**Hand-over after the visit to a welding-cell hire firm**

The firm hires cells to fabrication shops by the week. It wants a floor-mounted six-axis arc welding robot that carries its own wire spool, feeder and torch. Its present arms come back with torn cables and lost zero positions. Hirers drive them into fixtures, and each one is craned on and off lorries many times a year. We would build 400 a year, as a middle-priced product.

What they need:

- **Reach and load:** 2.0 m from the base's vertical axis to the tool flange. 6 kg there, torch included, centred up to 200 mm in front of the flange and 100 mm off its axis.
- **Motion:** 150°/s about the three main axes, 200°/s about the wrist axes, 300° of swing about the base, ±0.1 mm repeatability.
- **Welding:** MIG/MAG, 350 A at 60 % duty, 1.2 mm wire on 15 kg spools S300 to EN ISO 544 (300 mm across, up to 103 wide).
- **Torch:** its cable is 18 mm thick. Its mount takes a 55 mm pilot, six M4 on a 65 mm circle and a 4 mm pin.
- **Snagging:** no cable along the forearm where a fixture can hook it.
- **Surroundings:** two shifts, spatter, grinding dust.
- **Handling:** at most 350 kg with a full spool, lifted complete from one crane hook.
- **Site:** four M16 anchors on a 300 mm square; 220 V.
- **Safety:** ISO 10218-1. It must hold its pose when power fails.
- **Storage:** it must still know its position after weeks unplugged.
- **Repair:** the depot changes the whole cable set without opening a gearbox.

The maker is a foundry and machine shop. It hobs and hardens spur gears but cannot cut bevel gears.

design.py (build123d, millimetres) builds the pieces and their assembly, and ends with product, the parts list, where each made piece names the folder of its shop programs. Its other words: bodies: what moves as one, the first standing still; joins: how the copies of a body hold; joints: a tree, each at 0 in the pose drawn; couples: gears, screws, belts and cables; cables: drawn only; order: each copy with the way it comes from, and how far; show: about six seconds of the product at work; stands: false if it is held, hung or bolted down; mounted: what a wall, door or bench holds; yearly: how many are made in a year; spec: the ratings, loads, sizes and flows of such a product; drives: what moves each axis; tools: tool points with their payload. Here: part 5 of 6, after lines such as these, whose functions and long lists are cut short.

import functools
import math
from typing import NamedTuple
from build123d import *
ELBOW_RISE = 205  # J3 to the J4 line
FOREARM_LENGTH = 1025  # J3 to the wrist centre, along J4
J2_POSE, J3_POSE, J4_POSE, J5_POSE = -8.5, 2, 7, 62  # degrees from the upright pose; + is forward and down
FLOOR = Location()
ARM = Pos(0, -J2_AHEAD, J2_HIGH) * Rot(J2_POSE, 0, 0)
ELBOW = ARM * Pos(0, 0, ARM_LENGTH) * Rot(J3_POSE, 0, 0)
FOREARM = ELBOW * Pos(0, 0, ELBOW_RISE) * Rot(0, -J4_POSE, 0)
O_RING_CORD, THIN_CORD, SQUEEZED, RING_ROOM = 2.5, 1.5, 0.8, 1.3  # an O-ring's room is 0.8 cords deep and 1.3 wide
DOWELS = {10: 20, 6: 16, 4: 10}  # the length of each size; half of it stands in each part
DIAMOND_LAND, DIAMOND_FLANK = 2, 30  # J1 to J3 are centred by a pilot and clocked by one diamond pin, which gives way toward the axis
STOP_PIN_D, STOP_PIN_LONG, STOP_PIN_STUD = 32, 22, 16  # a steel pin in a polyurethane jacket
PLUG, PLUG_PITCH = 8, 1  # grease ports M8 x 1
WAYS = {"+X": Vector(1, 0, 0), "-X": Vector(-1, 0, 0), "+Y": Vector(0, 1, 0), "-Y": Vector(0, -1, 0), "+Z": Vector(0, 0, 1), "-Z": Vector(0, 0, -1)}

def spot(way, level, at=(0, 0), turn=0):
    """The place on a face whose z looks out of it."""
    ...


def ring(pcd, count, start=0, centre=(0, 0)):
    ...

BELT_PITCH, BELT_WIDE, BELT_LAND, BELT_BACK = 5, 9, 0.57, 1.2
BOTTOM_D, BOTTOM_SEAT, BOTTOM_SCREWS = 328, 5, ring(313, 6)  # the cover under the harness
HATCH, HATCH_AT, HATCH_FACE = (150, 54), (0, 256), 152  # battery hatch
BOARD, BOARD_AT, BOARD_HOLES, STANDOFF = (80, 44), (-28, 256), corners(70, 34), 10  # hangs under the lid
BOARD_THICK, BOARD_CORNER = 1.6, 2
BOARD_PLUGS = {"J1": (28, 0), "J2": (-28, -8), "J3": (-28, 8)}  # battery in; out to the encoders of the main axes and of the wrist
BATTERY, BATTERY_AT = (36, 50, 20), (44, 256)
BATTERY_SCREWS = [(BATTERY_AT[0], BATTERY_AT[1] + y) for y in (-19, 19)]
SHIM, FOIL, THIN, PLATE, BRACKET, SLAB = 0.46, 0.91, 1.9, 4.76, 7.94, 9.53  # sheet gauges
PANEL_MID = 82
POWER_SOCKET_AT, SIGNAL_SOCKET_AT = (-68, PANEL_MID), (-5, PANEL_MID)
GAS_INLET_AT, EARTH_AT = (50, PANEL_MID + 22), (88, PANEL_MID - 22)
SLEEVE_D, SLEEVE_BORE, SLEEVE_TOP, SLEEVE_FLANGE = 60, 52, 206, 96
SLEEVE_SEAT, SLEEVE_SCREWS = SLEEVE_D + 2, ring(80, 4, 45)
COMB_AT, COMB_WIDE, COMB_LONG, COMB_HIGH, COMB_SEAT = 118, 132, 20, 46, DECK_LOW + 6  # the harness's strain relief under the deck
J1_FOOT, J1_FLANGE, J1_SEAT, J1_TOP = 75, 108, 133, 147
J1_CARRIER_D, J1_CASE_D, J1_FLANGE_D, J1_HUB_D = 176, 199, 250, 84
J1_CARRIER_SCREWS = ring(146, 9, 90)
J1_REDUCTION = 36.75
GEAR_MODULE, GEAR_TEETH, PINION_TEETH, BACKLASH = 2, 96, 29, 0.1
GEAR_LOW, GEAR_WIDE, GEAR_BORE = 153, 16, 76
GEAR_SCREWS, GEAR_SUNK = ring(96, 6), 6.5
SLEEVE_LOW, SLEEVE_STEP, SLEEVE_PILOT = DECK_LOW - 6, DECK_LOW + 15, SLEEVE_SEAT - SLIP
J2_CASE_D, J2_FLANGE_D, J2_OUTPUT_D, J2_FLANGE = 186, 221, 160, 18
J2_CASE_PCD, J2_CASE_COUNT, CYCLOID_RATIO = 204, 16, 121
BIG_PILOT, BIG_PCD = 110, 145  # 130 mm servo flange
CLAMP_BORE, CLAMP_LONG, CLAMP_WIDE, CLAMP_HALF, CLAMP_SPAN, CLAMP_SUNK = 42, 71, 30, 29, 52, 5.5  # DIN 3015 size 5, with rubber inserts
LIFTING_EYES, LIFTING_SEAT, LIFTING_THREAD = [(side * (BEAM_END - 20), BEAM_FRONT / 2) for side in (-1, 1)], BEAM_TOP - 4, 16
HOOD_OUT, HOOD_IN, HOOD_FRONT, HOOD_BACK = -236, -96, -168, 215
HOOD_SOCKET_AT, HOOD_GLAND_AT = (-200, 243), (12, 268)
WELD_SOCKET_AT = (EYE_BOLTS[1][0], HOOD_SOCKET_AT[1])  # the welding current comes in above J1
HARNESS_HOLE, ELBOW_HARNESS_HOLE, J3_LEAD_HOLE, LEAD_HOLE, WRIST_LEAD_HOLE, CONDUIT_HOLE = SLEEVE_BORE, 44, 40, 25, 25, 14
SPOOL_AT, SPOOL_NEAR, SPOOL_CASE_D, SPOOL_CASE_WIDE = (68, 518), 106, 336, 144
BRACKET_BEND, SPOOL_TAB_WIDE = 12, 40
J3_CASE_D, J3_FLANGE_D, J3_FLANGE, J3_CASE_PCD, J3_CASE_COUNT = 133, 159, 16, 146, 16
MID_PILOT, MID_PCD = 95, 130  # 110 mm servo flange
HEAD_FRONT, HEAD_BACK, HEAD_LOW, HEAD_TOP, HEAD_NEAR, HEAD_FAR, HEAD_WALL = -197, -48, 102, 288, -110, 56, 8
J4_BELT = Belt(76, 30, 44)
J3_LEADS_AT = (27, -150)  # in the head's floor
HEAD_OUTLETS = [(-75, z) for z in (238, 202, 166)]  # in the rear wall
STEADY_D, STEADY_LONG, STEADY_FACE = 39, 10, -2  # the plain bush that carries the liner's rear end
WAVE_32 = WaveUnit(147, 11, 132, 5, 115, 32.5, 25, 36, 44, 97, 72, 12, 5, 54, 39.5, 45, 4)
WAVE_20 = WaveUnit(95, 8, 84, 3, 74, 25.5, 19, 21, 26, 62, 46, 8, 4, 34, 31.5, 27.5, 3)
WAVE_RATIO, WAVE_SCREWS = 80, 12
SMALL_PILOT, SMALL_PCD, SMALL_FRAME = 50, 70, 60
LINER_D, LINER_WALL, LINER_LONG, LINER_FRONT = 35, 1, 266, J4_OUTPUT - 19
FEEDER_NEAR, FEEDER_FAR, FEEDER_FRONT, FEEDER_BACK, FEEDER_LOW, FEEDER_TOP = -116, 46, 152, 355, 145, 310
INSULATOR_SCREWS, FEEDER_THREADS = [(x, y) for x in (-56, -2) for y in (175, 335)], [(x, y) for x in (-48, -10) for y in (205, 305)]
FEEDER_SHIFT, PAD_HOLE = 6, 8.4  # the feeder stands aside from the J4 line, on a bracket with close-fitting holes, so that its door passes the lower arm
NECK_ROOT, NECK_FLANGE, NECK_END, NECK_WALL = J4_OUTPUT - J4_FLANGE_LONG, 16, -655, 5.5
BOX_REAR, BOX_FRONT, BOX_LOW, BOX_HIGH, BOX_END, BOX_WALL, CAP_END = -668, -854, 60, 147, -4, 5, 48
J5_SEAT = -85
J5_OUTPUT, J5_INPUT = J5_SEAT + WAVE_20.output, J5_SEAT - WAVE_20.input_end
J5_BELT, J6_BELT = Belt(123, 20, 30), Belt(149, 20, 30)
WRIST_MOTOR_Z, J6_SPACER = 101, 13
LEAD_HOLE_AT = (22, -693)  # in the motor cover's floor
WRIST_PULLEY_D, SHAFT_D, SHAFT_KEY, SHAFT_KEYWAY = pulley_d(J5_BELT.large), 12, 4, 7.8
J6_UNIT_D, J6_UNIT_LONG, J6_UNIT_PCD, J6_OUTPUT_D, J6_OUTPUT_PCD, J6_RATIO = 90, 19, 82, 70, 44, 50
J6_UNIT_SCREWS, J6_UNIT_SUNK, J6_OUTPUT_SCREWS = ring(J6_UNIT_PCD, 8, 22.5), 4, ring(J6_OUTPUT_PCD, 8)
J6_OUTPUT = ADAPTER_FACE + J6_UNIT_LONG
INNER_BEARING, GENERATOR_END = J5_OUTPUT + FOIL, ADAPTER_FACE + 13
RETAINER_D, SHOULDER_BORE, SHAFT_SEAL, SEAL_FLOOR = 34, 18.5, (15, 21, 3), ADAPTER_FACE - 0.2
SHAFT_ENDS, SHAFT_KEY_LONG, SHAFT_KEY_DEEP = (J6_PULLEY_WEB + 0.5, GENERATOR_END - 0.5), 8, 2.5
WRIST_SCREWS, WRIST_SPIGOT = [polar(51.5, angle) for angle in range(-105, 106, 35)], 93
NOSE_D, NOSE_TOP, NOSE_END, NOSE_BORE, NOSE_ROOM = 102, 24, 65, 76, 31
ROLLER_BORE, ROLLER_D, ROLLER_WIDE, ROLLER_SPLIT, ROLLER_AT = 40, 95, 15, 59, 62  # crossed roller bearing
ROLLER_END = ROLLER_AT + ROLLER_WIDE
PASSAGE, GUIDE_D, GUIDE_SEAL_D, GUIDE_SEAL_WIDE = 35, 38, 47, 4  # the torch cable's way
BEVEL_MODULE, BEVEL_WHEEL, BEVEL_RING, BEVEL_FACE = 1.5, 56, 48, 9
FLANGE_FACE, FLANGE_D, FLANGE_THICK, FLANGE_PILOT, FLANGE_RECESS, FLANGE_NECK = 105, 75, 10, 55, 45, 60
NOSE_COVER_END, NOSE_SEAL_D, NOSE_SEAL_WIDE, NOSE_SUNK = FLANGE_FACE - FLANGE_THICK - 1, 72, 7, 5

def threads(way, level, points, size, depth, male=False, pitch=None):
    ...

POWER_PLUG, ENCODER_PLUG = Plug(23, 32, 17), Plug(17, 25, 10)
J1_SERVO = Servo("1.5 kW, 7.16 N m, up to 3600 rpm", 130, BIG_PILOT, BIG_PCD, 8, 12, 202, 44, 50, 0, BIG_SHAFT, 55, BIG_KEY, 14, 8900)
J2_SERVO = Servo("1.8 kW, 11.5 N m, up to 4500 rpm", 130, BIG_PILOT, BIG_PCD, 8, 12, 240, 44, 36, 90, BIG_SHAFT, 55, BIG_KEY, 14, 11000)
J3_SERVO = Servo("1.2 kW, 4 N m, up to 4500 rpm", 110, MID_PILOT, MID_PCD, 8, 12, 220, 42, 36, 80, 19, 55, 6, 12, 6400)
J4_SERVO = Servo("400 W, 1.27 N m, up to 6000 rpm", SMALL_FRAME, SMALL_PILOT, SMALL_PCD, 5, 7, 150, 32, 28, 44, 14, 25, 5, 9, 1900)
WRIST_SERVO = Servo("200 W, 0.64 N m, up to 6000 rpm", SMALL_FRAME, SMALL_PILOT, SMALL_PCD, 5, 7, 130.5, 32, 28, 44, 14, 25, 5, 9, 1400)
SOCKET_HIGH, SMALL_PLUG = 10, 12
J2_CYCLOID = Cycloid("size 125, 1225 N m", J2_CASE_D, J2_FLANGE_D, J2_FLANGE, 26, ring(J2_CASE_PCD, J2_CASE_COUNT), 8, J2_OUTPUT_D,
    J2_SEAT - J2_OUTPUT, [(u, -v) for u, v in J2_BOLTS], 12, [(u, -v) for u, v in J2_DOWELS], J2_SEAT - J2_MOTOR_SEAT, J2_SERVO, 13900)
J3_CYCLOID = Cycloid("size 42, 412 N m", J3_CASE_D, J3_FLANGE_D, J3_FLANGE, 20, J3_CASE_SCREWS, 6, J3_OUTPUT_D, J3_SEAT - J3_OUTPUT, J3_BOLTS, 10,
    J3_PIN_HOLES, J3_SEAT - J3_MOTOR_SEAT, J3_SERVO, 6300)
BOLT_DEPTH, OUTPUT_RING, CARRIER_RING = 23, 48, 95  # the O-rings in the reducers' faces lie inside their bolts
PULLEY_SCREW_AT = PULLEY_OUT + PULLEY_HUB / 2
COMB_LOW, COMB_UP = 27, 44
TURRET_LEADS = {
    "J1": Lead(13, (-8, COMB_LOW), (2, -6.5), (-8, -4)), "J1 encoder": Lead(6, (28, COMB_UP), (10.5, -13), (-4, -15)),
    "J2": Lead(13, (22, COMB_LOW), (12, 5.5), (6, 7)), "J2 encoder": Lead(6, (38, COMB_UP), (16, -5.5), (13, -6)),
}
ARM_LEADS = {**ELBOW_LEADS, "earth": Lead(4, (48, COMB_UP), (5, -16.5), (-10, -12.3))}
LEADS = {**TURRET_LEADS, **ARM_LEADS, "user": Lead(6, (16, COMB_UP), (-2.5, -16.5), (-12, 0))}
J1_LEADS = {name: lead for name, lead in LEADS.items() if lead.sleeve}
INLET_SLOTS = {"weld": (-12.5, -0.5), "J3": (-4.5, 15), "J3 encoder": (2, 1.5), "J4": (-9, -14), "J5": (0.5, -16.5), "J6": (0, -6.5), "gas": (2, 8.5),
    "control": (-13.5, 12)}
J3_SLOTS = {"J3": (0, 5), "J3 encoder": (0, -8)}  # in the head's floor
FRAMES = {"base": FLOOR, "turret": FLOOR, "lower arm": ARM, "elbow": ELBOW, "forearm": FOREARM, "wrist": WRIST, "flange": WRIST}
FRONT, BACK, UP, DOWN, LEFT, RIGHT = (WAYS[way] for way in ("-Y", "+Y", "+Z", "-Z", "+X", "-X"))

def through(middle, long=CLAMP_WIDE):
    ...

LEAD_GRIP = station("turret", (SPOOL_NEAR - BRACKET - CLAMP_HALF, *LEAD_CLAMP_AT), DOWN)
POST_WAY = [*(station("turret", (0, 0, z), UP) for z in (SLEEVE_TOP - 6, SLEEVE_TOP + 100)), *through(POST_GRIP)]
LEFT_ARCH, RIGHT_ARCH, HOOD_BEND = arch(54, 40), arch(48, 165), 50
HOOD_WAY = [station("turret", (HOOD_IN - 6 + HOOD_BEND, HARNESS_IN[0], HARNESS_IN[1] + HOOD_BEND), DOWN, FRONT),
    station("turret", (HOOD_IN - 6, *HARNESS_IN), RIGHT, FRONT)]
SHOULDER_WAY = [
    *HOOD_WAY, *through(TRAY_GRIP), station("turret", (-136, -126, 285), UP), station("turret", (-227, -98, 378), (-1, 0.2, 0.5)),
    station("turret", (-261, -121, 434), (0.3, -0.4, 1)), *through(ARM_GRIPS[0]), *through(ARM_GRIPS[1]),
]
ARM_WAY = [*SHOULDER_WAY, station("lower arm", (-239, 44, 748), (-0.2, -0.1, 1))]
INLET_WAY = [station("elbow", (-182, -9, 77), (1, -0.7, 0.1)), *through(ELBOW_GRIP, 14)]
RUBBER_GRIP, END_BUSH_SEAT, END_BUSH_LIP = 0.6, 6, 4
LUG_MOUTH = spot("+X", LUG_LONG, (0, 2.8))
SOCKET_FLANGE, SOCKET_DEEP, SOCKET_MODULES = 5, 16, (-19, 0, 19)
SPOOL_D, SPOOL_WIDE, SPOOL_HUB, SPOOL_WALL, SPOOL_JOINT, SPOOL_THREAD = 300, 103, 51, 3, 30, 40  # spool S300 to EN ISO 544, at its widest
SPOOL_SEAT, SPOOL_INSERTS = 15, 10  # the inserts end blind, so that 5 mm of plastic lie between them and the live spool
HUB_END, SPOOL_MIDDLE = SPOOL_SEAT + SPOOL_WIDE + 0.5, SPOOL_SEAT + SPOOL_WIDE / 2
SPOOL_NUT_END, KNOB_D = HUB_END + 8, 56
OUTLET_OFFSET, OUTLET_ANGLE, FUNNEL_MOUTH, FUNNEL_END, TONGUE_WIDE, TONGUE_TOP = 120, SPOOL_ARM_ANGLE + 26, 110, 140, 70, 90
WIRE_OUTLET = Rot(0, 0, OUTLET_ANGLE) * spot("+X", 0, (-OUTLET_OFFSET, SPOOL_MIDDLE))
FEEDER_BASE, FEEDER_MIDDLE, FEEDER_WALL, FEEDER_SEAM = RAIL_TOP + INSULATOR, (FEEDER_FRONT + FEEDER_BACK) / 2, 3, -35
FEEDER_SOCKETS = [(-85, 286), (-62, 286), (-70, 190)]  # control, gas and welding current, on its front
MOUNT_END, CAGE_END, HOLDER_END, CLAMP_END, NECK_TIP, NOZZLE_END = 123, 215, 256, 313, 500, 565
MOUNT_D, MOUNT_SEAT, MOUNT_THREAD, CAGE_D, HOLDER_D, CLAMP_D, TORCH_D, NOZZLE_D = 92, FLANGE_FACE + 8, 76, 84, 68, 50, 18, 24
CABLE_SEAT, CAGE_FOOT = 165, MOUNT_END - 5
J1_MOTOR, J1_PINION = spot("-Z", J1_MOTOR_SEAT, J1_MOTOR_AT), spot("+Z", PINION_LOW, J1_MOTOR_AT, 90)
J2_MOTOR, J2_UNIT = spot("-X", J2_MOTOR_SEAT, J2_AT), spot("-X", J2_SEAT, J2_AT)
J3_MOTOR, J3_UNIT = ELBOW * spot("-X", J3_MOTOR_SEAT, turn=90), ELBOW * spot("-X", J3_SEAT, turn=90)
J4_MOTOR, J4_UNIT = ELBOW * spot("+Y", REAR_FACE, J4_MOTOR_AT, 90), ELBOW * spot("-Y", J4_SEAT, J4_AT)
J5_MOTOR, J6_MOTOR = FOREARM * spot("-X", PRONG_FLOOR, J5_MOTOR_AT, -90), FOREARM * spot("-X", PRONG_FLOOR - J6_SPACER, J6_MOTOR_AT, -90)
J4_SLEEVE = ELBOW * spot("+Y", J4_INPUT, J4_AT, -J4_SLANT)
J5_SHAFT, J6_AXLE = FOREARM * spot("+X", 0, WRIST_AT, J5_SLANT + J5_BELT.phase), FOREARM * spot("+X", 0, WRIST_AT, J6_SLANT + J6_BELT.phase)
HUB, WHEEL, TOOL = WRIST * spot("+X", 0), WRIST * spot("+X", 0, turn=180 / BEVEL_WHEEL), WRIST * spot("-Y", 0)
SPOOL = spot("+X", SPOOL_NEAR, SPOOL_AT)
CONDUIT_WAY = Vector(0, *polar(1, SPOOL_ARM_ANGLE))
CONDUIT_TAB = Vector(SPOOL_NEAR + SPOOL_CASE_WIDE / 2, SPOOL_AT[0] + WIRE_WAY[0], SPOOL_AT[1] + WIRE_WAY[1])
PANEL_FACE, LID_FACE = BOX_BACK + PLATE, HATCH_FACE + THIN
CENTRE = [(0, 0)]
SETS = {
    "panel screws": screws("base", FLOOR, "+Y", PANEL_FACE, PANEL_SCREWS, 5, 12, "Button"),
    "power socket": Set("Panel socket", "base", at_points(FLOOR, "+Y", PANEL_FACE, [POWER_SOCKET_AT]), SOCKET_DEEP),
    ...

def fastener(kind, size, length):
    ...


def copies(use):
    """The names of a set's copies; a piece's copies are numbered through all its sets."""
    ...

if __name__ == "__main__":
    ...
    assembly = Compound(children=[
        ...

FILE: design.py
        *fastener("Cap", 12, 30),  # Cap screw M12x30
        *fastener("Cap", 12, 40),  # Cap screw M12x40
        *fastener("Set", 4, 4),  # Set screw M4x4
        *fastener("Set", 6, 6),  # Set screw M6x6
    ])


# ---------------------------------------------------------------- pieces
GREY = "#8e8e90 paint"

MADE = {
    ("cast iron", GREY): ["Base"],
    ("ductile iron", GREY): ["Turret", "Lower arm"],
    ("aluminium A356", GREY): ["Cable cover", "Elbow housing", "Elbow side cover", "Elbow rear cover", "Forearm neck", "Forearm body",
        "Forearm cover", "Motor cover", "Wrist body"],
    ("mild steel S235", GREY): ["Connector plate", "Bottom cover", "Battery lid", "Spool bracket", "J3 cap", "Feeder bracket", "Buffer block",
        "Stop plate"],
    ("mild steel S235", "zinc steel"): ["Motor plate"],
    ("stainless steel 304", "stainless steel"): ["Wheel shim", "Ring shim", "Bearing retainer"],
    ("aluminium 6061-T6", GREY): ["Cable tray", "J4 flange", "Nose cover"],
    ("aluminium 7075-T6", GREY): ["Wrist adapter"],
    ("aluminium 6061-T6", "aluminium"): ["J4 pulley", "J5 pulley", "J6 pulley", "J4 liner", "J4 guard"],
    ("case-hardening steel 16MnCr5", "bright steel"): ["J1 gear", "J1 pinion"],
    ("alloy steel 42CrMo4", "bright steel"): ["J6 shaft", "Tool flange"],
    ("steel C45", "bright steel"): ["Cable sleeve", "Guide tube", "Seal sleeve"],
    ("phenolic laminate", "dark grey plastic"): ["Feeder insulator"],
    ("FR4", "green"): ["Battery board"],
}


def bought(name, material, finish, grams, *holes):
    return {"bought": name, "material": material, "finish": finish, "grams": round(grams, 1), **({"threads": sum(holes, [])} if holes else {})}


def stud(size, long, pitch=None):
    return threads("+Z", 0, CENTRE, size, long, True, pitch)


def servo_pieces(joint, servo):
    name, big = f"AC servo motor 220 V, {servo.rating}, flange {servo.frame}, with thermal protector, 24 V brake and absolute encoder", servo.frame > SMALL_FRAME
    name += ", oil-tight at its shaft" * big  # the large motors' shafts stand in the reducers' grease
    plugs = [[{"male": True, "d": plug.thread, "pitch": 1, "from": list((at * Pos(0, 0, 3)).position),
        "to": list((at * Pos(0, 0, SOCKET_HIGH)).position)}] if big else [] for at, plug in zip(servo.sockets, (POWER_PLUG, ENCODER_PLUG))]
    return {
        f"{joint} motor stator": bought(name, "aluminium and electrical steel", GREY, 0.6 * servo.grams, plugs[0]),
        f"{joint} motor rotor": bought(name, "steel", "bright steel", 0.2 * servo.grams,
            threads("+Z", servo.shaft, CENTRE, servo.screw, 2.5 * servo.screw)),
        f"{joint} motor brake": bought(name, "steel", GREY, 0.16 * servo.grams),
        f"{joint} motor encoder": bought(name, "aluminium", GREY, 0.04 * servo.grams, plugs[-1]),
    }


def cycloid_pieces(joint, unit):
    name = f"cycloidal reducer {unit.rating}, {CYCLOID_RATIO} to 1, with main bearings, lip seal and input gear"
    return {
        f"{joint} reducer case": bought(name, "alloy steel", GREY, 0.36 * unit.grams),
        f"{joint} reducer output": bought(name, "alloy steel", "grey steel", 0.59 * unit.grams,
            threads("+Z", unit.output, unit.bolts, unit.bolt, BOLT_DEPTH)),
        f"{joint} reducer input": bought(name, "alloy steel", "bright steel", 0.05 * unit.grams),
    }


def wave_pieces(joint, unit, size, torque, grams):
    name = f"sealed strain wave reducer size {size} with a {unit.bore} mm hollow shaft, {WAVE_RATIO} to 1, {torque} N m"
    return {
        f"{joint} reducer housing": bought(name, "alloy steel", "grey steel", grams[0]),
        f"{joint} reducer output": bought(name, "bearing steel", "bright steel", grams[1],
            threads("+Z", unit.output, ring(unit.output_pcd, unit.output_count), unit.output_screw, 2 * unit.output_screw)),
        f"{joint} reducer input": bought(name, "alloy steel", "bright steel", grams[2], threads("-Z", -unit.input_end, ring(unit.input_pcd, 6),
            unit.input_screw, 2.6 * unit.input_screw)),
    }


def plug_piece(kind, plug, contacts, grams):
    return bought(f"angled circular {kind} plug M{plug.thread}, keyed, {contacts}", "zinc", GREY, grams,
        threads("+Z", SOCKET_HIGH + 1, CENTRE, plug.thread, SOCKET_HIGH - 2, pitch=1))


def belt_piece(belt):
    return bought(f"timing belt round-tooth 5 mm, {BELT_WIDE} wide, endless, {belt.teeth * BELT_PITCH} long, {belt.teeth} teeth", "rubber",
        "black rubber", 0.18 * belt.teeth)


def pulley_piece(teeth):
    return bought(f"timing pulley HTD 5M, {teeth} teeth, {BELT_WIDE} mm belt, bore 14, keyway", "aluminium", "aluminium", teeth**2 / 15,
        threads("+X", 13.5, [(0, PULLEY_SCREW_AT)], 4, 4.2))


def seal_piece(shaft, outside, wide):
    return bought(f"rotary shaft seal {shaft} x {outside} x {wide}, type A, nbr", "rubber", "black rubber", (outside**2 - shaft**2) * wide / 600)


J1_REDUCER = f"hollow cycloidal reducer size 100, 980 N m, {J1_REDUCTION} to 1, with main bearings, lip seal and centre gear"
J6_REDUCER = f"strain wave reducer, short unit 20, {J6_RATIO} to 1, 17 N m"
ROLLER_BEARING, J4_BEARING = f"crossed roller bearing {ROLLER_BORE} x {ROLLER_D} x {ROLLER_WIDE}, bolted", "ball bearing 6812, 60 x 78 x 10, with non-contact seals"
ENCLOSURE = "enclosure for a 300 mm wire spool, with braked hub, blind inserts, funnel, nut, lid and knob"
FEEDER = "robot wire feeder, four rolls, 24 V 100 W, with encoder and gas valve"
TORCH = "through-arm MIG torch 350 A, air-cooled, on a magnetic collision mount with switch"
BUSHES = {"Harness bush": HARNESS_HOLE, "Elbow bush": ELBOW_HARNESS_HOLE, "Lead bush": LEAD_HOLE, "Wrist lead bush": WRIST_LEAD_HOLE,
    "J3 lead bush": J3_LEAD_HOLE, "Conduit bush": CONDUIT_HOLE}
STANDARDS = {"Cap": "ISO4762", "Button": "ISO7380", "Set": "ISO4026"}
PIECES = {
    **{name: {"folder": name.lower().replace(" ", "_"), "material": material, "finish": finish} for (material, finish), names in MADE.items()
        for name in names},
    **{each.piece: {"bought": STANDARDS[each.piece.split()[0]] + " " + each.piece.split()[-1]} for each in SETS.values() if " screw " in each.piece},
    **servo_pieces("J1", J1_SERVO), **servo_pieces("J2", J2_SERVO), **servo_pieces("J3", J3_SERVO), **servo_pieces("J4", J4_SERVO),
        **servo_pieces("Wrist", WRIST_SERVO),
    "J1 reducer carrier": bought(J1_REDUCER, "alloy steel", "grey steel", 10500, threads("-Z", J1_FOOT, J1_CARRIER_SCREWS, 12, BOLT_DEPTH)),
    "J1 reducer case": bought(J1_REDUCER, "alloy steel", "grey steel", 7200),
    "J1 reducer input": bought(J1_REDUCER, "alloy steel", "bright steel", 1800, threads("+Z", GEAR_LOW, GEAR_SCREWS, 6, 12)),
    **cycloid_pieces("J2", J2_CYCLOID), **cycloid_pieces("J3", J3_CYCLOID),
    **wave_pieces("J4", WAVE_32, 32, 118, (2150, 1340, 870)), **wave_pieces("J5", WAVE_20, 20, 34, (640, 420, 290)),
    "J6 reducer housing": bought(J6_REDUCER, "alloy steel", "grey steel", 300),
    "J6 reducer output": bought(J6_REDUCER, "bearing steel", "bright steel", 240, threads("+Z", J6_OUTPUT, J6_OUTPUT_SCREWS, 4, 5.5)),
    "J6 reducer input": bought(J6_REDUCER, "alloy steel", "bright steel", 200),
    # A gear maker cuts the bevel pair to these sizes, as the shop has no bevel generator; listed as bought
    "Bevel wheel": bought(f"bevel gear, module {BEVEL_MODULE}, {BEVEL_WHEEL} teeth, hardened and lapped", "case-hardening steel 16MnCr5",
        "bright steel", 230),
    "Bevel ring": bought(f"hollow bevel gear, module {BEVEL_MODULE}, {BEVEL_RING} teeth, hardened and lapped", "case-hardening steel 16MnCr5",
        "bright steel", 350),
    "Flange bearing inner ring": bought(ROLLER_BEARING, "bearing steel", "bright steel", 180),
    "Flange bearing outer ring": bought(ROLLER_BEARING, "bearing steel", "bright steel", 460),
    "J4 bearing inner ring": bought(J4_BEARING, "bearing steel", "bright steel", 40),
    "J4 bearing outer ring": bought(J4_BEARING, "bearing steel", "bright steel", 65),
    "Shaft bearing inner ring": {"bought": "BEARING 6801"},
    "Shaft bearing outer ring": {"bought": "BEARING 6801"},
    "J4 belt": belt_piece(J4_BELT), "J5 belt": belt_piece(J5_BELT), "J6 belt": belt_piece(J6_BELT),
    "J4 motor pulley": pulley_piece(J4_BELT.small), "Wrist motor pulley": pulley_piece(J5_BELT.small),
    "Sleeve seal": seal_piece(SLEEVE_D, 80, 8), "Guide seal": seal_piece(GUIDE_D, GUIDE_SEAL_D, GUIDE_SEAL_WIDE),
        "Flange seal": seal_piece(FLANGE_NECK, NOSE_SEAL_D, NOSE_SEAL_WIDE), "Shaft seal": seal_piece(*SHAFT_SEAL),
    "Liner bearing": bought(f"plain bush {LINER_D} x {STEADY_D} x {STEADY_LONG}, dry-running", "POM", "dark grey plastic", 3.3),
    **{f"Dowel pin {size}x{long}": {"bought": f"ISO2338 {size}x{long}"} for size, long in DOWELS.items()},
    "Diamond pin 10x20": bought(f"diamond locating pin 10 x {DOWELS[10]}, hardened, ground shank p6, head g6 with lands {DIAMOND_LAND} wide", "steel",
        "bright steel", 9.7),
    **{f"O-ring {bore}": {"bought": f"ORING {bore}x{O_RING_CORD}"}
        for bore in (OUTPUT_RING, SLEEVE_SEAT, MID_PILOT, BIG_PILOT, J2_CASE_D, J1_CASE_D)},
    **{f"O-ring {bore}": {"bought": f"ORING {bore}x{THIN_CORD}"} for bore in (WRIST_SPIGOT, J3_CASE_D)},
    "O-ring 95 thin": {"bought": f"ORING {ROLLER_D}x{THIN_CORD}"},
    "Key": bought(f"round-ended key {SHAFT_KEY} x {SHAFT_KEY} x {SHAFT_KEY_LONG}", "steel C45", "bright steel", 0.9),
    "End washer": bought("shaft end washer 4.3 x 16 x 1.5", "steel", "zinc steel", 2.2),
    "Feeder washer": bought("thick washer 6.4 x 15 x 2", "steel", "zinc steel", 2.3),
    **{piece: bought(f"slit rubber cable bush for a {hole} mm hole", "rubber", "black rubber", hole / 12) for piece, hole in BUSHES.items()},
    "Liner bush": bought(f"rubber cable bush for the end of a {LINER_D} mm tube", "rubber", "black rubber", 5),
    "Guide bush": bought(f"rubber cable bush for the end of a {GUIDE_D} mm tube", "rubber", "black rubber", 5),
    "Earth lug": bought("earth ring terminal M6, 2.5 to 6 mm2, serrated", "copper", "tin", 2),
    "Earth nut": {"bought": "ISO4032 M6"},
    "Plate washer": {"bought": "ISO7089 M4"},
    "Tray spacer": bought("steel spacer 8.4 x 20 x 6", "steel", "zinc steel", 12),
    "Plate spacer": bought("steel spacer 4.3 x 8 x 13", "steel", "zinc steel", 3.6),
    "Standoff": bought("hexagon standoff M3 x 10, tapped through", "brass", "brass", 1.6, threads("+Z", STANDOFF, CENTRE, 3, STANDOFF)),
    "Grease plug": bought("screw plug DIN908 M8 x 1 with sealing face", "steel", "zinc steel", 5, stud(PLUG, 8, PLUG_PITCH)),
    "Access plug": bought("blanking plug M20 x 1.5 with wide head", "aluminium", GREY, 26, stud(20, 9, 1.5)),
    "Eye bolt": bought("eye bolt DIN580 M10, 230 kg, steel C15E, zinc-plated", "forged steel C15E", "zinc steel", 93, stud(10, 17)),
    "Lifting eye": bought("eye bolt DIN580 M16, 700 kg, steel C15E, zinc-plated", "forged steel C15E", "zinc steel", 273, stud(LIFTING_THREAD, 27, 2)),
    "Buffer": bought("stop buffer 45 x 24, stud M8", "polyurethane", "grey plastic", 60, stud(8, 12)),
    "Elbow buffer": bought("stop buffer 30 x 20, stud M8", "polyurethane", "grey plastic", 28, stud(8, 12)),
    "Stop pin": bought(f"stop pin {STOP_PIN_D} x {STOP_PIN_LONG} in a buffer jacket, stud M{STOP_PIN_STUD}", "alloy steel", "grey plastic", 105,
        stud(STOP_PIN_STUD, 20, 2)),
    "Harness insert": bought(f"slit rubber insert for a {CLAMP_BORE} mm cable clamp, {len(ARM_LEADS)} ways", "rubber", "black rubber", 33),
    "Lead insert": bought(f"slit rubber insert for a {CLAMP_BORE} mm cable clamp, {len(TURRET_LEADS)} ways", "rubber", "black rubber", 44),
    "Post insert": bought(f"slit rubber insert for a {CLAMP_BORE} mm cable clamp, {len(J1_LEADS)} ways", "rubber", "black rubber", 28),
    "Cable comb": bought(f"split strain relief frame with grommets for {len(J1_LEADS)} cables", "PA6-GF30", "black plastic", 130),
    "Outlet trim": bought("rubber edge trim for a 5 mm wall, closed to a ring", "rubber", "black rubber", 7),
    "Clamp half": bought(f"cable clamp half DIN3015, size 5, {CLAMP_BORE} mm", "aluminium", "aluminium", 68),
    "Panel socket": bought("heavy-duty panel connector, size 10B, keyed, 9 contacts of 40 A, 12 of 10 A, and earth", "aluminium", "grey paint", 190),
    "Signal socket": bought("heavy-duty panel connector, size 10B, keyed, 75 contacts of 4 A", "aluminium", "grey paint", 180),
    "Motor plug": plug_piece("power", POWER_PLUG, "40 A, with a brake pair", 75),
    "Encoder plug": plug_piece("encoder", ENCODER_PLUG, "9 contacts of 3 A", 40),
    "User socket": bought("circular panel socket M20, 16 poles, for the user's signals", "zinc", "dark grey paint", 120, stud(20, 10, 1.5)),
    "Spare gland": bought("cable gland M12 x 1.5 with bend guard", "PA6", "dark grey plastic", 9, stud(12, 8, 1.5)),
    "Welding socket": bought("insulated welding current panel socket 50-70, 400 A", "brass and rubber", "black plastic", 110, stud(24, 16, 1.5)),
    "Gas inlet": bought("push-in bulkhead fitting for 6 mm hose, M14 x 1", "brass", "nickel", 28, stud(14, 16, 1)),
    "Inlet nut": bought("panel nut M14 x 1", "brass", "nickel", 3, threads("+Z", 4, CENTRE, 14, 4, pitch=1)),
    "Battery": bought("encoder battery 3.6 V, two lithium primary cells in a box, with lead and plug", "ABS", "black plastic", 55,
        threads("+Z", 0, [(0, y - BATTERY_AT[1]) for _, y in BATTERY_SCREWS], 3, 6)),
    "Spool enclosure": bought(ENCLOSURE, "ABS", "#8e8e90 plastic", 550, threads("-Z", 0, ring(70, 3, 90), 8, SPOOL_INSERTS),
        threads("+Z", HUB_END, CENTRE, SPOOL_THREAD, 20, pitch=3)),
    "Spool nut": bought(ENCLOSURE, "ABS", "#8e8e90 plastic", 50, threads("+Z", HUB_END, CENTRE, SPOOL_THREAD, 15, True, 3),
        threads("+Z", SPOOL_NUT_END, CENTRE, 8, 20)),
    "Spool lid": bought(ENCLOSURE, "ABS", "#8e8e90 plastic", 640),
    "Spool knob": bought(ENCLOSURE, "ABS", "#8e8e90 plastic", 35, threads("+Z", SPOOL_NUT_END + SPOOL_WALL, CENTRE, 8, 16, True)),
    "Wire spool": bought("spool D300 with 15 kg of 1.2 mm welding wire", "steel", "copper", 15700),
    "Wire feeder": bought(FEEDER, "PA6-GF30, aluminium and steel", "#8e8e90 plastic", 5700, threads("-Z", FEEDER_BASE, FEEDER_THREADS, 6, 15)),
    "Torch mount flange": bought("insulating torch mount flange for a 55 mm hollow wrist, thread M76 x 1.5", "glass-epoxy laminate", "white paint", 105,
        threads("+Z", MOUNT_END, CENTRE, MOUNT_THREAD, MOUNT_END - MOUNT_SEAT, pitch=1.5)),
    "Collision mount cage": bought(TORCH, "aluminium", "white paint", 370, threads("+Z", MOUNT_END, CENTRE, MOUNT_THREAD, 5, True, 1.5)),
    "Collision mount holder": bought(TORCH, "aluminium", "white paint", 700),
    "Torch clamp": bought(TORCH, "PA6-GF30", "black plastic", 110),
    "Torch neck": bought(TORCH, "copper and stainless steel", "white paint", 420),
    "Gas nozzle": bought(TORCH, "copper", "white paint", 80),
}


# ---------------------------------------------------------------- bodies and joints
def first(*pieces):
    return [f"{piece}-1" for piece in pieces]


def motor(joint, k=1):
    """A motor's standing parts."""
    return [f"{joint} motor {part}-{k}" for part in ("stator", "brake", "encoder")]


TORCH_PARTS = first("Collision mount cage", "Collision mount holder", "Torch clamp", "Torch neck", "Gas nozzle")
BODIES = {
    "base": first("Base", "J1 reducer carrier", "Cable comb"),
    "turret": first("Turret", "J1 reducer case", "Sleeve seal", "Cable tray", "Cable cover", "Buffer", "User socket", "Spare gland", "Spool bracket",
        "Outlet trim", "Buffer block", "Spool enclosure", "Spool nut", "Spool lid", "Spool knob", "J2 reducer case", "Welding socket")
        + motor("J1") + motor("J2"),
    "spool": first("Wire spool"),
    "J1 gear": first("J1 reducer input", "J1 gear"),
    "J1 rotor": first("J1 motor rotor", "J1 pinion"),
    "J2 rotor": first("J2 motor rotor", "J2 reducer input"),
    "lower arm": first("Lower arm", "J2 reducer output", "J3 reducer output", "J3 cap"),
    "elbow": first("Elbow housing", "J3 reducer case", "Elbow side cover", "Elbow rear cover", "Access plug", "J4 reducer housing",
        "J4 bearing outer ring", "J4 guard", "Motor plate", "J4 belt", "Feeder bracket", "Feeder insulator",
        "Wire feeder", "Liner bearing", "Stop plate", "Elbow buffer") + motor("J3") + motor("J4"),
    "J3 rotor": first("J3 motor rotor", "J3 reducer input"),
    "J4 input": first("J4 reducer input", "J4 pulley", "J4 bearing inner ring"),
    "J4 rotor": first("J4 motor rotor", "J4 motor pulley"),
    "forearm": first("Forearm neck", "J4 reducer output", "J4 flange", "J4 liner", "Forearm body", "Forearm cover", "Motor cover",
        "J5 reducer housing", "J5 belt", "J6 belt") + ["Motor plate-2", "Motor plate-3"] + motor("Wrist") + motor("Wrist", 2),
    "J5 input": first("J5 reducer input", "J5 pulley", "Shaft bearing outer ring"),
    "J5 rotor": first("Wrist motor rotor", "Wrist motor pulley"),
    "J6 rotor": ["Wrist motor rotor-2", "Wrist motor pulley-2"],
    "wrist": first("Wrist body", "J5 reducer output", "Wrist adapter", "J6 reducer housing", "Guide seal", "Flange bearing outer ring", "Nose cover",
        "Flange seal", "Shaft seal", "Bearing retainer") + ["Shaft bearing outer ring-2"],
    "J6 input": first("J6 shaft", "J6 pulley", "J6 reducer input", "Seal sleeve", "Key", "Shaft bearing inner ring")
        + ["Key-2", "Shaft bearing inner ring-2"],
    "bevel wheel": first("J6 reducer output", "Wheel shim", "Bevel wheel"),
    "flange": first("Tool flange", "Bevel ring", "Ring shim", "Guide tube", "Flange bearing inner ring", "Torch mount flange") + TORCH_PARTS,
}
for use, each in SETS.items():
    BODIES[each.body] += copies(use)


def along(frame, way="+Z"):
    return list((frame * Pos(WAYS[way])).position - frame.position)


def hinge(name, on, moves, frame, way="+Z", limits=None, pose=0):
    return {"name": name, "type": "hinge", "on": on, "moves": moves, "at": list(frame.position), "axis": along(frame, way),
        **({"range": [end - pose for end in limits]} if limits else {})}


def rotor_hinge(name, on, frame, way="+Z"):
    return hinge(name, on, name, frame, way)


JOINTS = [
    hinge("J1", "base", "turret", Pos(0, 0, J1_FLANGE), "+Z", (-167, 167)),
    hinge("J2", "turret", "lower arm", J2_UNIT, "-Z", (-85, 155), J2_POSE),
    hinge("J3", "lower arm", "elbow", J3_UNIT, "-Z", (-150, 80), J3_POSE),
    hinge("J4", "elbow", "forearm", J4_UNIT, "+Z", (-190, 190), J4_POSE),
    hinge("J5", "forearm", "wrist", HUB * Pos(0, 0, J5_SEAT), "+Z", (-105, 130), J5_POSE),
    hinge("J6", "wrist", "flange", TOOL * Pos(0, 0, ROLLER_END), "+Z", (-220, 220)),
    rotor_hinge("J1 gear", "turret", Pos(0, 0, J1_TOP)),
    rotor_hinge("J1 rotor", "turret", J1_MOTOR, "-Z"),
    rotor_hinge("J2 rotor", "turret", J2_MOTOR, "-Z"),
    rotor_hinge("J3 rotor", "elbow", J3_MOTOR, "-Z"),
    rotor_hinge("J4 input", "elbow", J4_SLEEVE, "-Z"),
    rotor_hinge("J4 rotor", "elbow", J4_MOTOR, "-Z"),
    rotor_hinge("J5 input", "forearm", J5_SHAFT * Pos(0, 0, J5_INPUT)),
    rotor_hinge("J5 rotor", "forearm", J5_MOTOR, "-Z"),
    rotor_hinge("bevel wheel", "wrist", HUB * Pos(0, 0, J6_OUTPUT)),
    rotor_hinge("J6 input", "wrist", HUB * Pos(0, 0, INNER_BEARING)),
    rotor_hinge("J6 rotor", "forearm", J6_MOTOR, "-Z"),
    rotor_hinge("spool", "turret", SPOOL * Pos(0, 0, SPOOL_CASE_WIDE / 2)),  # the feeder pulls it round against the hub's brake
]


def reducer(follows, drive, ratio, joint, output="output"):
    return {"follows": follows, "drive": drive, "ratio": ratio, "between": [f"{joint} reducer input-1", f"{joint} reducer {output}-1"], "unit": True}


COUPLES = [
    reducer("J1 gear", "J1", -J1_REDUCTION, "J1", "carrier"),
    {"follows": "J1 rotor", "drive": "J1 gear", "ratio": -GEAR_TEETH / PINION_TEETH, "between": first("J1 pinion", "J1 gear")},
    reducer("J2 rotor", "J2", CYCLOID_RATIO, "J2"),
    reducer("J3 rotor", "J3", -CYCLOID_RATIO, "J3"),
    reducer("J4 input", "J4", -WAVE_RATIO, "J4"),
    {"follows": "J4 rotor", "drive": "J4 input", "between": first("J4 motor pulley", "J4 pulley"), "belt": "J4 belt-1"},
    reducer("J5 input", "J5", -WAVE_RATIO, "J5"),
    {"follows": "J5 rotor", "drive": "J5 input", "between": first("Wrist motor pulley", "J5 pulley"), "belt": "J5 belt-1"},
    {"follows": "bevel wheel", "drive": "J6", "ratio": BEVEL_RING / BEVEL_WHEEL, "between": first("Bevel wheel", "Bevel ring")},
    reducer("J6 input", "bevel wheel", -J6_RATIO, "J6"),
    {"follows": "J6 rotor", "drive": "J6 input", "between": ["Wrist motor pulley-2", "J6 pulley-1"], "belt": "J6 belt-1"},
]


def drive(joint, piece, rated, peak, speed, k=1, **more):
    return {"joint": joint, "by": [f"{piece} motor stator-{k}", f"{piece} motor rotor-{k}"], "rated": rated, "peak": peak, "speed": speed,
        "brake": True, **more}


# ---------------------------------------------------------------- order of assembly
def put(names, frame=FLOOR, way="+Z", travel=150):
    return {"put": [names] if isinstance(names, str) else names, "from": along(frame, way), "travel": travel}


def fit(*uses):
    return [put(copies(use), SETS[use].places[0], "+Z", SETS[use].long + 10) for use in uses]


def group(name, start, *steps):
    return {"group": name, "steps": [{"put": [start] if isinstance(start, str) else start}, *steps]}


def clamp(name, frame, way, travel, s=""):
    """A clamp's seat, its insert round the lines, its cap and its screws."""
    return [put(copies(use + s), frame, way, travel) for use in (f"{name} clamp seat", f"{name} insert", f"{name} clamp cap")] + fit(f"{name} clamp screws")


def whole_motor(joint, k=1):
    return motor(joint, k) + [f"{joint} motor rotor-{k}"]


def belt_motor(joint, piece, k, plate, place):
    """A small motor with its plate and pulley, built aside."""
    return group(f"{joint} motor", whole_motor(piece, k), put(f"Motor plate-{plate}", place, travel=40), *fit(f"{joint} motor screws"),
        put(f"{piece} motor pulley-{k}", place, travel=40), *fit(f"{joint} pulley screw"))


def unit(joint, *parts):
    return [f"{joint} reducer {part}-1" for part in parts]


def shaft_bearing(k):
    return [f"Shaft bearing {part} ring-{k}" for part in ("inner", "outer")]


ORDER = [
    {"put": ["Base-1"]},
    group("J1 reducer", unit("J1", "case", "carrier", "input"), put("J1 gear-1", travel=30), *fit("J1 gear screws")),
    group("turret", "Turret-1", put("Sleeve seal-1", way="-Z", travel=70), *fit("J1 case O-ring"), put("@J1 reducer", way="-Z", travel=70),
        *fit("J1 case screws", "carrier O-ring", "J1 stop pin", "block dowel", "lifting eyes")),
    *fit("carrier dowel", "J1 drain plug"), put("@turret"), *fit("carrier screws", "sleeve O-ring"),
    put("Cable sleeve-1", way="-Z", travel=220), *fit("sleeve screws", "sleeve foot bush", "sleeve top bush", "base lug", "base earth screw"),
    group("J1 motor", whole_motor("J1"), put("J1 pinion-1", J1_MOTOR, travel=60), *fit("pinion screw")),
    *fit("J1 O-ring"), put("@J1 motor", travel=80), *fit("J1 motor screws", "J1 grease plugs", "J1 motor plug", "J1 encoder plug", "J2 case O-ring"),
    put(unit("J2", "case", "output", "input"), J2_UNIT), *fit("J2 case screws", "J2 O-ring"),
    put(whole_motor("J2"), J2_MOTOR, "-Z", 80), *fit("J2 motor screws", "J2 gear screw", "J2 grease plugs", "J2 motor plug", "J2 encoder plug"),
    put("Buffer block-1", travel=30), *fit("block screws", "tray spacers"), put("Cable tray-1", travel=30), *fit("tray screws"),
    *clamp("tray", FLOOR, "+Z", 30), group("cable cover", "Cable cover-1", *fit("harness bush"), put("Outlet trim-1", travel=20)),
    {"put": ["@cable cover"], "path": [[-1, 0, 0], [0, 0, 64], [-180, 0, 0]]}, *fit("cable cover screws", "eye bolts"),
        put("Buffer-1", way="-Y", travel=30), put(first("User socket", "Welding socket"), way="+Y", travel=30),
        put("Spare gland-1", way="-X", travel=20),
    group("spool bracket", "Spool bracket-1", *clamp("lead", FLOOR, "-X", 40), *fit("conduit bush")),
    put("@spool bracket", travel=30), *fit("bracket screws"), put("Spool enclosure-1", SPOOL), *fit("spool screws"),
    group("lower arm", "Lower arm-1", *fit("J2 dowel", "J3 dowel", "J2 stop pin")),
    *fit("J2 output O-ring"), put("@lower arm", ARM, "-X", 40), *fit("J2 bolts"),
    group("J4 pulley", "J4 pulley-1", put(first("J4 bearing inner ring", "J4 bearing outer ring"), J4_SLEEVE, "-Z")),
    belt_motor("J4", "J4", 1, 1, J4_MOTOR),
    group("J4 flange", "J4 flange-1", put("J4 liner-1", FOREARM, "+Y", 30), *fit("liner front bush", "root dowel")),
    group("rear cover", "Elbow rear cover-1", put("Liner bearing-1", ELBOW, "-Y", 20)),
    group("elbow", "Elbow housing-1", *fit("rear bushes", "floor bush", "J3 case O-ring"), put("J4 guard-1", ELBOW, "-Y", 190),
          put(unit("J3", "case", "output", "input"), J3_UNIT, travel=100), *fit("J3 case screws", "J3 O-ring"),
          put(whole_motor("J3"), J3_MOTOR, "-Z", 80), *fit("J3 motor screws", "J3 gear screw", "J3 drain plug", "J3 fill plug", "J3 motor plug", "J3 encoder plug"),
          put(unit("J4", "housing", "output", "input"), J4_UNIT, travel=70), *fit("J4 case screws"),
          put("@J4 pulley", J4_SLEEVE), *fit("J4 input screws"), put("@J4 motor", J4_MOTOR, travel=170), {"put": ["J4 belt-1"], "in_place": "wound"},
          *fit("J4 plate washers", "J4 plate screws"),
          put("@J4 flange", J4_UNIT, travel=260), *fit("J4 output screws"), put("@rear cover", ELBOW, "+Y", 60),
          *fit("rear cover screws", "liner rear bush"), put("Access plug-1", ELBOW, travel=20), *fit("elbow eye bolt", "J3 output O-ring"),
          put("Stop plate-1", ELBOW, "-Z", 20), *fit("stop screws"), put("Elbow buffer-1", ELBOW, "-Z", 20)),
    put("@elbow", ARM, "+X", 120), *fit("J3 bolts"), put("J3 cap-1", ARM, "-X", 60), *fit("cap screw"),
    put("Forearm neck-1", FOREARM, "-Y", 30), *fit("neck screws", "collar dowel"),
    group("J6 shaft", "J6 shaft-1", put(shaft_bearing(1), J6_AXLE, "-Z", 30)),
    group("adapter", "Wrist adapter-1", put(shaft_bearing(2), HUB, "-Z", 20), put("Bearing retainer-1", HUB, "-Z", 20), put("@J6 shaft", HUB, "-Z", 40),
        put("Seal sleeve-1", HUB, travel=20), put("Shaft seal-1", HUB, travel=20), put(["Key-1", "Key-2"], J6_AXLE, "+X", 10), *fit("wrist dowel")),
    group("nose cover", "Nose cover-1", put("Flange seal-1", TOOL, travel=20)),
    group("bevel ring", "Bevel ring-1", put("Guide tube-1", TOOL, "-Z", 30), put("Ring shim-1", TOOL, travel=10)),
    group("flange", "Tool flange-1", put("@nose cover", TOOL, "-Z", 40), put(first("Flange bearing inner ring", "Flange bearing outer ring"), TOOL,
        "-Z", 30), put("@bevel ring", TOOL, "-Z", 30), *fit("ring screws", "nose O-ring")),
    group("wrist body", "Wrist body-1", put("Guide seal-1", TOOL, travel=50), *fit("wrist plug", "outlet plug", "wrist O-ring")),
    belt_motor("J5", "Wrist", 1, 2, J5_MOTOR), belt_motor("J6", "Wrist", 2, 3, J6_MOTOR),
    group("forearm", "Forearm body-1",
          put(unit("J5", "housing", "output", "input"), HUB, travel=60), *fit("J5 case screws"), put("@adapter", HUB, travel=80),
          *fit("J5 output screws"),
          put("J5 pulley-1", HUB, "-Z", 30), *fit("J5 input screws"), put("J6 pulley-1", HUB, "-Z", 30),
          *fit("pulley washer", "pulley end screw"),
          put(unit("J6", "housing", "output", "input"), HUB, travel=30), *fit("J6 unit screws", "generator washer", "generator end screw"),
          put("Wheel shim-1", HUB, travel=20), put("Bevel wheel-1", HUB, travel=20), *fit("wheel screws"),
          put("@wrist body", HUB, travel=50), *fit("wrist screws"), put("@flange", TOOL, travel=60), *fit("nose screws", "guide bush"),
          put("@J5 motor", J5_MOTOR, travel=170), {"put": ["J5 belt-1"], "in_place": "wound"}, *fit("J5 plate washers", "J5 plate screws", "J6 spacers"),
          put("@J6 motor", J6_MOTOR, travel=170), {"put": ["J6 belt-1"], "in_place": "wound"}, *fit("J6 plate washers", "J6 plate screws"),
          put("Forearm cover-1", FOREARM, "-X", 40), *fit("forearm cover screws")),
    put("@forearm", FOREARM, "-Y", 30), *fit("collar screws"),
    group("motor cover", "Motor cover-1", *fit("wrist lead bush")), group("side cover", "Elbow side cover-1", *fit("elbow bush")),
    put("@motor cover", FOREARM, "+X", 80), *fit("motor cover screws"), put("@side cover", ELBOW, "-X", 30), *fit("side cover screws"),
    *fit("arm lug", "arm earth screw"), *clamp("arm", ARM, "-X", 70, "s"), *clamp("post", FLOOR, "+Y", 40),
    put("Cable comb-1", way="-Z", travel=70), *fit("comb screws"),
    group("connector plate", "Connector plate-1", *fit("power socket", "signal socket", "socket screws"),
        put("Gas inlet-1", way="+Y", travel=30), put("Inlet nut-1", way="-Y", travel=30),
          *fit("earth screw", "plate lug"), put("Earth nut-1", way="-Y", travel=20)),
    put("@connector plate", way="+Y", travel=40), *fit("panel screws"), put("Bottom cover-1", way="-Z", travel=20), *fit("bottom screws"),

    group("battery lid", "Battery lid-1", *fit("standoffs", "standoff screws"), put("Battery board-1", way="-Z", travel=20), *fit("board screws"),
        put("Battery-1", way="-Z", travel=20), *fit("battery screws")),
    put("@battery lid", travel=40), *fit("lid screws"),
    group("feeder", "Wire feeder-1", put("Feeder insulator-1", ELBOW, "-Z", 20), *fit("feeder washers", "feeder screws"),
        put("Feeder bracket-1", ELBOW, "-Z", 20), *fit("insulator screws")),
    put("@feeder", ELBOW, travel=40), *fit("feeder pad screws"),
    *fit("tool dowel"), put("Torch mount flange-1", TOOL, travel=20), *fit("tool screws"), put(TORCH_PARTS, TOOL, travel=30),
    put("Wire spool-1", SPOOL), put("Spool nut-1", SPOOL, travel=30), put("Spool lid-1", SPOOL, travel=130), put("Spool knob-1", SPOOL, travel=30),
]


# ---------------------------------------------------------------- cables
def via(body, point, way):
    at = FRAMES[body] * Pos(point)
    return [body, at.position, ((at * Pos(way)).position - at.position).normalized()]


def into(body, place):
    """The end of a cable, in a plug whose z looks out."""
    return [body, place.position, -Vector(along(place))]


def strand(way, slot):
    """One line's points along the harness, in which it keeps its slot."""
    return [[body, (place * Pos(*slot)).position, Vector(along(place))] for body, place in way]


def pin(socket_at, k):
    return socket_at[0] + 12 * (1 - k % 3), socket_at[1] - 22 + 14 * (k // 3)


def harness(name, at, way, *rest):
    """A line from the back of the connector plate, through the comb, loosely up the sleeve and over the post, then along a way, and through the elbow's inlet if it goes so far."""
    d, (x, z), (u, v), slot = LEADS[name]
    inlet = strand(INLET_WAY, INLET_SLOTS[name]) if name in INLET_SLOTS else []
    over = LEFT_ARCH if name in TURRET_LEADS else RIGHT_ARCH
    bend = 3 * d + 1
    upright = max(SLEEVE_LOW - 2, BOTTOM_SEAT + 3 + d / 2 + bend)
    return cable(d, [via("base", (at[0], PANEL_FACE - SOCKET_DEEP, at[1]), FRONT), via("base", (x, 175, max(z, 42)), (0, -1, 0.026 * (z - COMB_UP))),
        *(via("base", (x, COMB_AT + end * (COMB_LONG / 2 - 2), z), FRONT) for end in (1, -1)), via("base", (u, v + bend, upright - bend), FRONT),
        via("base", (u, v, upright), UP), *strand(POST_WAY + over, (u, v)), *strand(way, slot), *inlet, *rest],
        EARTH_LEAD if name == "earth" else SHEATH)


def plug(use):
    size = POWER_PLUG if SETS[use].piece == "Motor plug" else ENCODER_PLUG
    return into(SETS[use].body, SETS[use].places[0] * size.outlet)


def small_plug(body, place, servo, way="+Z"):
    """The end of a small motor's cable, in the top of its plug or in one of the sides."""
    mouth = Pos(0, 0, SMALL_PLUG) if way == "+Z" else Pos(0, 0, SMALL_PLUG - 5) * spot(way, 6 * sum(WAYS[way]))
    return into(body, place * servo.sockets[0] * mouth)


def lug(use):
    return into(SETS[use].body, SETS[use].places[0] * LUG_MOUTH)


def head_outlet(k, shift=0):
    """Across the head and out through its rear wall."""
    x, z = HEAD_OUTLETS[k]
    return [via("elbow", (x + shift, HEAD_BACK - 12, z), BACK), via("elbow", (x + shift, HEAD_BACK + 4, z), BACK)]


def to_feeder(k):
    x, z = FEEDER_SOCKETS[k]
    return via("elbow", (x + FEEDER_SHIFT, FEEDER_FRONT - 14, z), BACK)


def to_j3(name):
    x, y = (at + shift for at, shift in zip(J3_LEADS_AT, J3_SLOTS[name]))
    return [via("elbow", (-88, y + 34, 168), (1, -0.5, -0.1)), via("elbow", (x - 38, y, 152), LEFT), via("elbow", (x, y, HEAD_LOW + 12), DOWN),
        via("elbow", (x, y, HEAD_LOW - 4), DOWN)]


def to_wrist(side):
    """Under the torch cable through J4, and up into the motor cover."""
    x, y, u = LEAD_HOLE_AT[0] + 5 * side, LEAD_HOLE_AT[1], 6.5 * side
    return [via("elbow", (-100 - 4 * side, -97 - 2 * side, 161 - 4 * side), (1, 0.2, 0.2)), *head_outlet(2, -5 * side),
        via("elbow", (-38, 52 - 5 * side, 180), (1, 0, 0.3)), via("elbow", (-u, 14, ELBOW_RISE - 9), FRONT),
        via("forearm", (-u, LINER_FRONT - END_BUSH_LIP, -9), FRONT), via("forearm", (x, NECK_END + 40, 14), FRONT),
        via("forearm", (x, y + 30, 14), FRONT), via("forearm", (x, y, 44), UP), via("forearm", (x, y, BOX_LOW + 6), UP)]


SHEATH, EARTH_LEAD, BOARD_LOW = "#6c6c70 rubber", "green rubber", HATCH_FACE - STANDOFF - BOARD_THICK


def cable(d, points, finish=SHEATH):
    return {"d": d, "finish": finish, "through": [[body, list(at), list(way)] for body, at, way in points]}


BOARD_LEADS = {name: (BOARD_AT[0] + x, BOARD_AT[1] - y, BOARD_LOW - 7) for name, (x, y) in BOARD_PLUGS.items()}
TURRET_WAY, TORCH_RISE = through(LEAD_GRIP), 4
CABLES = [
    harness("J1", pin(POWER_SOCKET_AT, 0), TURRET_WAY, plug("J1 motor plug")),
    harness("J1 encoder", pin(SIGNAL_SOCKET_AT, 0), TURRET_WAY, via("turret", (44, 53, 342), RIGHT), plug("J1 encoder plug")),
    harness("J2", pin(POWER_SOCKET_AT, 1), TURRET_WAY, via("turret", (72, -11, 323), FRONT), via("turret", (69, -53, 365), UP),
        via("turret", (66, -125, 438), FRONT), plug("J2 motor plug")),
    harness("J2 encoder", pin(SIGNAL_SOCKET_AT, 1), TURRET_WAY, via("turret", (86, 2, 323), FRONT), via("turret", (88, -40, 365), UP),
        via("turret", (92, -100, 436), (0.5, -1, 0)), via("turret", (165, -150, 440), (1, -0.3, 0)), plug("J2 encoder plug")),
    harness("J3", pin(POWER_SOCKET_AT, 2), ARM_WAY, *to_j3("J3"), via("elbow", (50, -100, 25), (0.5, 0.7, -0.8)), plug("J3 motor plug")),
    harness("J3 encoder", pin(SIGNAL_SOCKET_AT, 2), ARM_WAY, *to_j3("J3 encoder"), via("elbow", (110, -118, 36), (1, 0.2, -0.2)),
        plug("J3 encoder plug")),
    harness("J4", pin(POWER_SOCKET_AT, 5), ARM_WAY, via("elbow", (-96, -164, 156), LEFT), via("elbow", (8, -170, 157), LEFT),
        small_plug("elbow", J4_MOTOR, J4_SERVO)),
    harness("J5", pin(POWER_SOCKET_AT, 4), ARM_WAY, *to_wrist(1), via("forearm", (30, -728, WRIST_MOTOR_Z), FRONT),
        small_plug("forearm", J5_MOTOR, WRIST_SERVO)),
    harness("J6", pin(POWER_SOCKET_AT, 3), ARM_WAY, *to_wrist(-1), small_plug("forearm", J6_MOTOR, WRIST_SERVO, "-X")),
    harness("control", pin(POWER_SOCKET_AT, 9), ARM_WAY, via("elbow", (-116, -118, 226), (1, 0.3, 0.8)), *head_outlet(0, -4), to_feeder(0)),
    harness("gas", GAS_INLET_AT, ARM_WAY, via("elbow", (-102, -124, 222), (1, 0.3, 0.8)), *head_outlet(0, 4), to_feeder(1)),
    cable(LEADS["weld"].d, [via("turret", (WELD_SOCKET_AT[0], HOOD_BACK - 17, WELD_SOCKET_AT[1]), FRONT),
        *strand(ARM_WAY[len(HOOD_WAY):], LEADS["weld"].slot), *strand(INLET_WAY, INLET_SLOTS["weld"]),
        via("elbow", (-136, -113, 166), (0.9, -0.4, 1)), via("elbow", (-96, -103, 196), (1, 0.9, 0.5)), *head_outlet(1), to_feeder(2)]),
    harness("user", pin(SIGNAL_SOCKET_AT, 5), HOOD_WAY, via("turret", (-180, 60, 258), (-0.3, 1, 0)),
        via("turret", (HOOD_SOCKET_AT[0], HOOD_BACK - 11, HOOD_SOCKET_AT[1]), BACK)),
    cable(18, [via("elbow", (FEEDER_SHIFT, FEEDER_FRONT - 30, ELBOW_RISE), FRONT), via("elbow", (0, 14, ELBOW_RISE + TORCH_RISE), FRONT),
        via("forearm", (0, LINER_FRONT - END_BUSH_LIP, TORCH_RISE), FRONT), via("forearm", (0, -820, 0), FRONT),
        via("forearm", (0, 75 - FOREARM_LENGTH, 48), FRONT), via("wrist", (0, 4 - NOSE_TOP, 0), FRONT), via("flange", (0, -CABLE_SEAT, 0), FRONT)]),
    cable(8, [via("turret", (funnel := SPOOL * WIRE_OUTLET * Pos(0, 0, FUNNEL_END - 10)).position, along(funnel)),
        via("turret", CONDUIT_TAB + CONDUIT_WAY * (BRACKET_BEND + BRACKET), CONDUIT_WAY), via("turret", (130, 520, 1000), UP),
        via("elbow", (FEEDER_SHIFT, FEEDER_BACK + 42, ELBOW_RISE), FRONT)]),
    *(cable(1.6, [via("base", (BATTERY_AT[0], BATTERY_AT[1] + y, HATCH_FACE - BATTERY[2]), DOWN), via("base", (22, BATTERY_AT[1] + y, 110), RIGHT),
        via("base", Vector(BOARD_LEADS["J1"]) + (0, y, 0), UP)], finish)
      for y, finish in ((1.25, "red rubber"), (-1.25, "black rubber"))),
    *(cable(3, [via("base", BOARD_LEADS[name], DOWN), via("base", (x, PANEL_FACE - SOCKET_DEEP, PANEL_MID + 22), BACK)], "red rubber")
        for name, x in (("J2", -14), ("J3", -4))),
    cable(4, [via("base", (POWER_SOCKET_AT[0] + 10, PANEL_FACE - SOCKET_DEEP, PANEL_MID + 8), FRONT), via("base", (10, 235, 86), LEFT),
        via("base", (EARTH_AT[0], 278, 104), (0.3, 1, 0.5)), lug("plate lug")], EARTH_LEAD),
    cable(4, [via("base", (POWER_SOCKET_AT[0] - 10, PANEL_FACE - SOCKET_DEEP, PANEL_MID + 8), FRONT), via("base", (-62, 190, 46), FRONT),
        via("base", (-104, 100, 46), (-0.3, -1, 0)), via("base", (-85, 52, 46), (1, -0.7, 0.1)), lug("base lug")], EARTH_LEAD),
    harness("earth", pin(POWER_SOCKET_AT, 7), SHOULDER_WAY, lug("arm lug")),
]

DOWELLED = {"carrier dowel": "Base", "block dowel": "Turret", "J2 dowel": "Lower arm", "J3 dowel": "Lower arm", "root dowel": "J4 flange",
    "collar dowel": "Forearm neck", "wrist dowel": "Wrist adapter", "tool dowel": "Tool flange"}
PRESSED = [
    first("Sleeve seal", "Turret"), first("Guide seal", "Wrist body"), first("Flange seal", "Nose cover"),
    first("J4 bearing inner ring", "J4 pulley"), first("Liner bearing", "Elbow rear cover"),
    first("Shaft seal", "Wrist adapter"), first("Seal sleeve", "J6 shaft"), first("Outlet trim", "Cable cover"),
    *([dowel, f"{piece}-1"] for use, piece in DOWELLED.items() for dowel in copies(use)),
    first("Shaft bearing inner ring", "J6 shaft"), ["Shaft bearing inner ring-2", "J6 shaft-1"], ["Shaft bearing outer ring-2", "Wrist adapter-1"],
    [*copies("harness bush"), "Cable cover-1"], *([bush, "Cable sleeve-1"] for bush in copies("sleeve foot bush") + copies("sleeve top bush")),
    *([bush, "J4 liner-1"] for bush in copies("liner front bush") + copies("liner rear bush")), first("Guide bush", "Guide tube"),
    first("Elbow bush", "Elbow side cover"), first("Wrist lead bush", "Motor cover"),
    first("Conduit bush", "Spool bracket"), *([bush, "Elbow housing-1"] for bush in copies("rear bushes") + copies("floor bush")),
]
BONDS = [first("J4 liner", "J4 flange"), first("J4 guard", "Elbow housing"), first("Guide tube", "Bevel ring"),
    first("Shaft bearing outer ring", "J5 reducer input")]  # with retaining compound
CLAMPED = [[insert, half] for name, s in (("tray", ""), ("lead", ""), ("post", ""), ("arm", "s"))
    for insert, *halves in zip(*(copies(f"{name} {part}{s}") for part in ("insert", "clamp seat", "clamp cap"))) for half in halves]
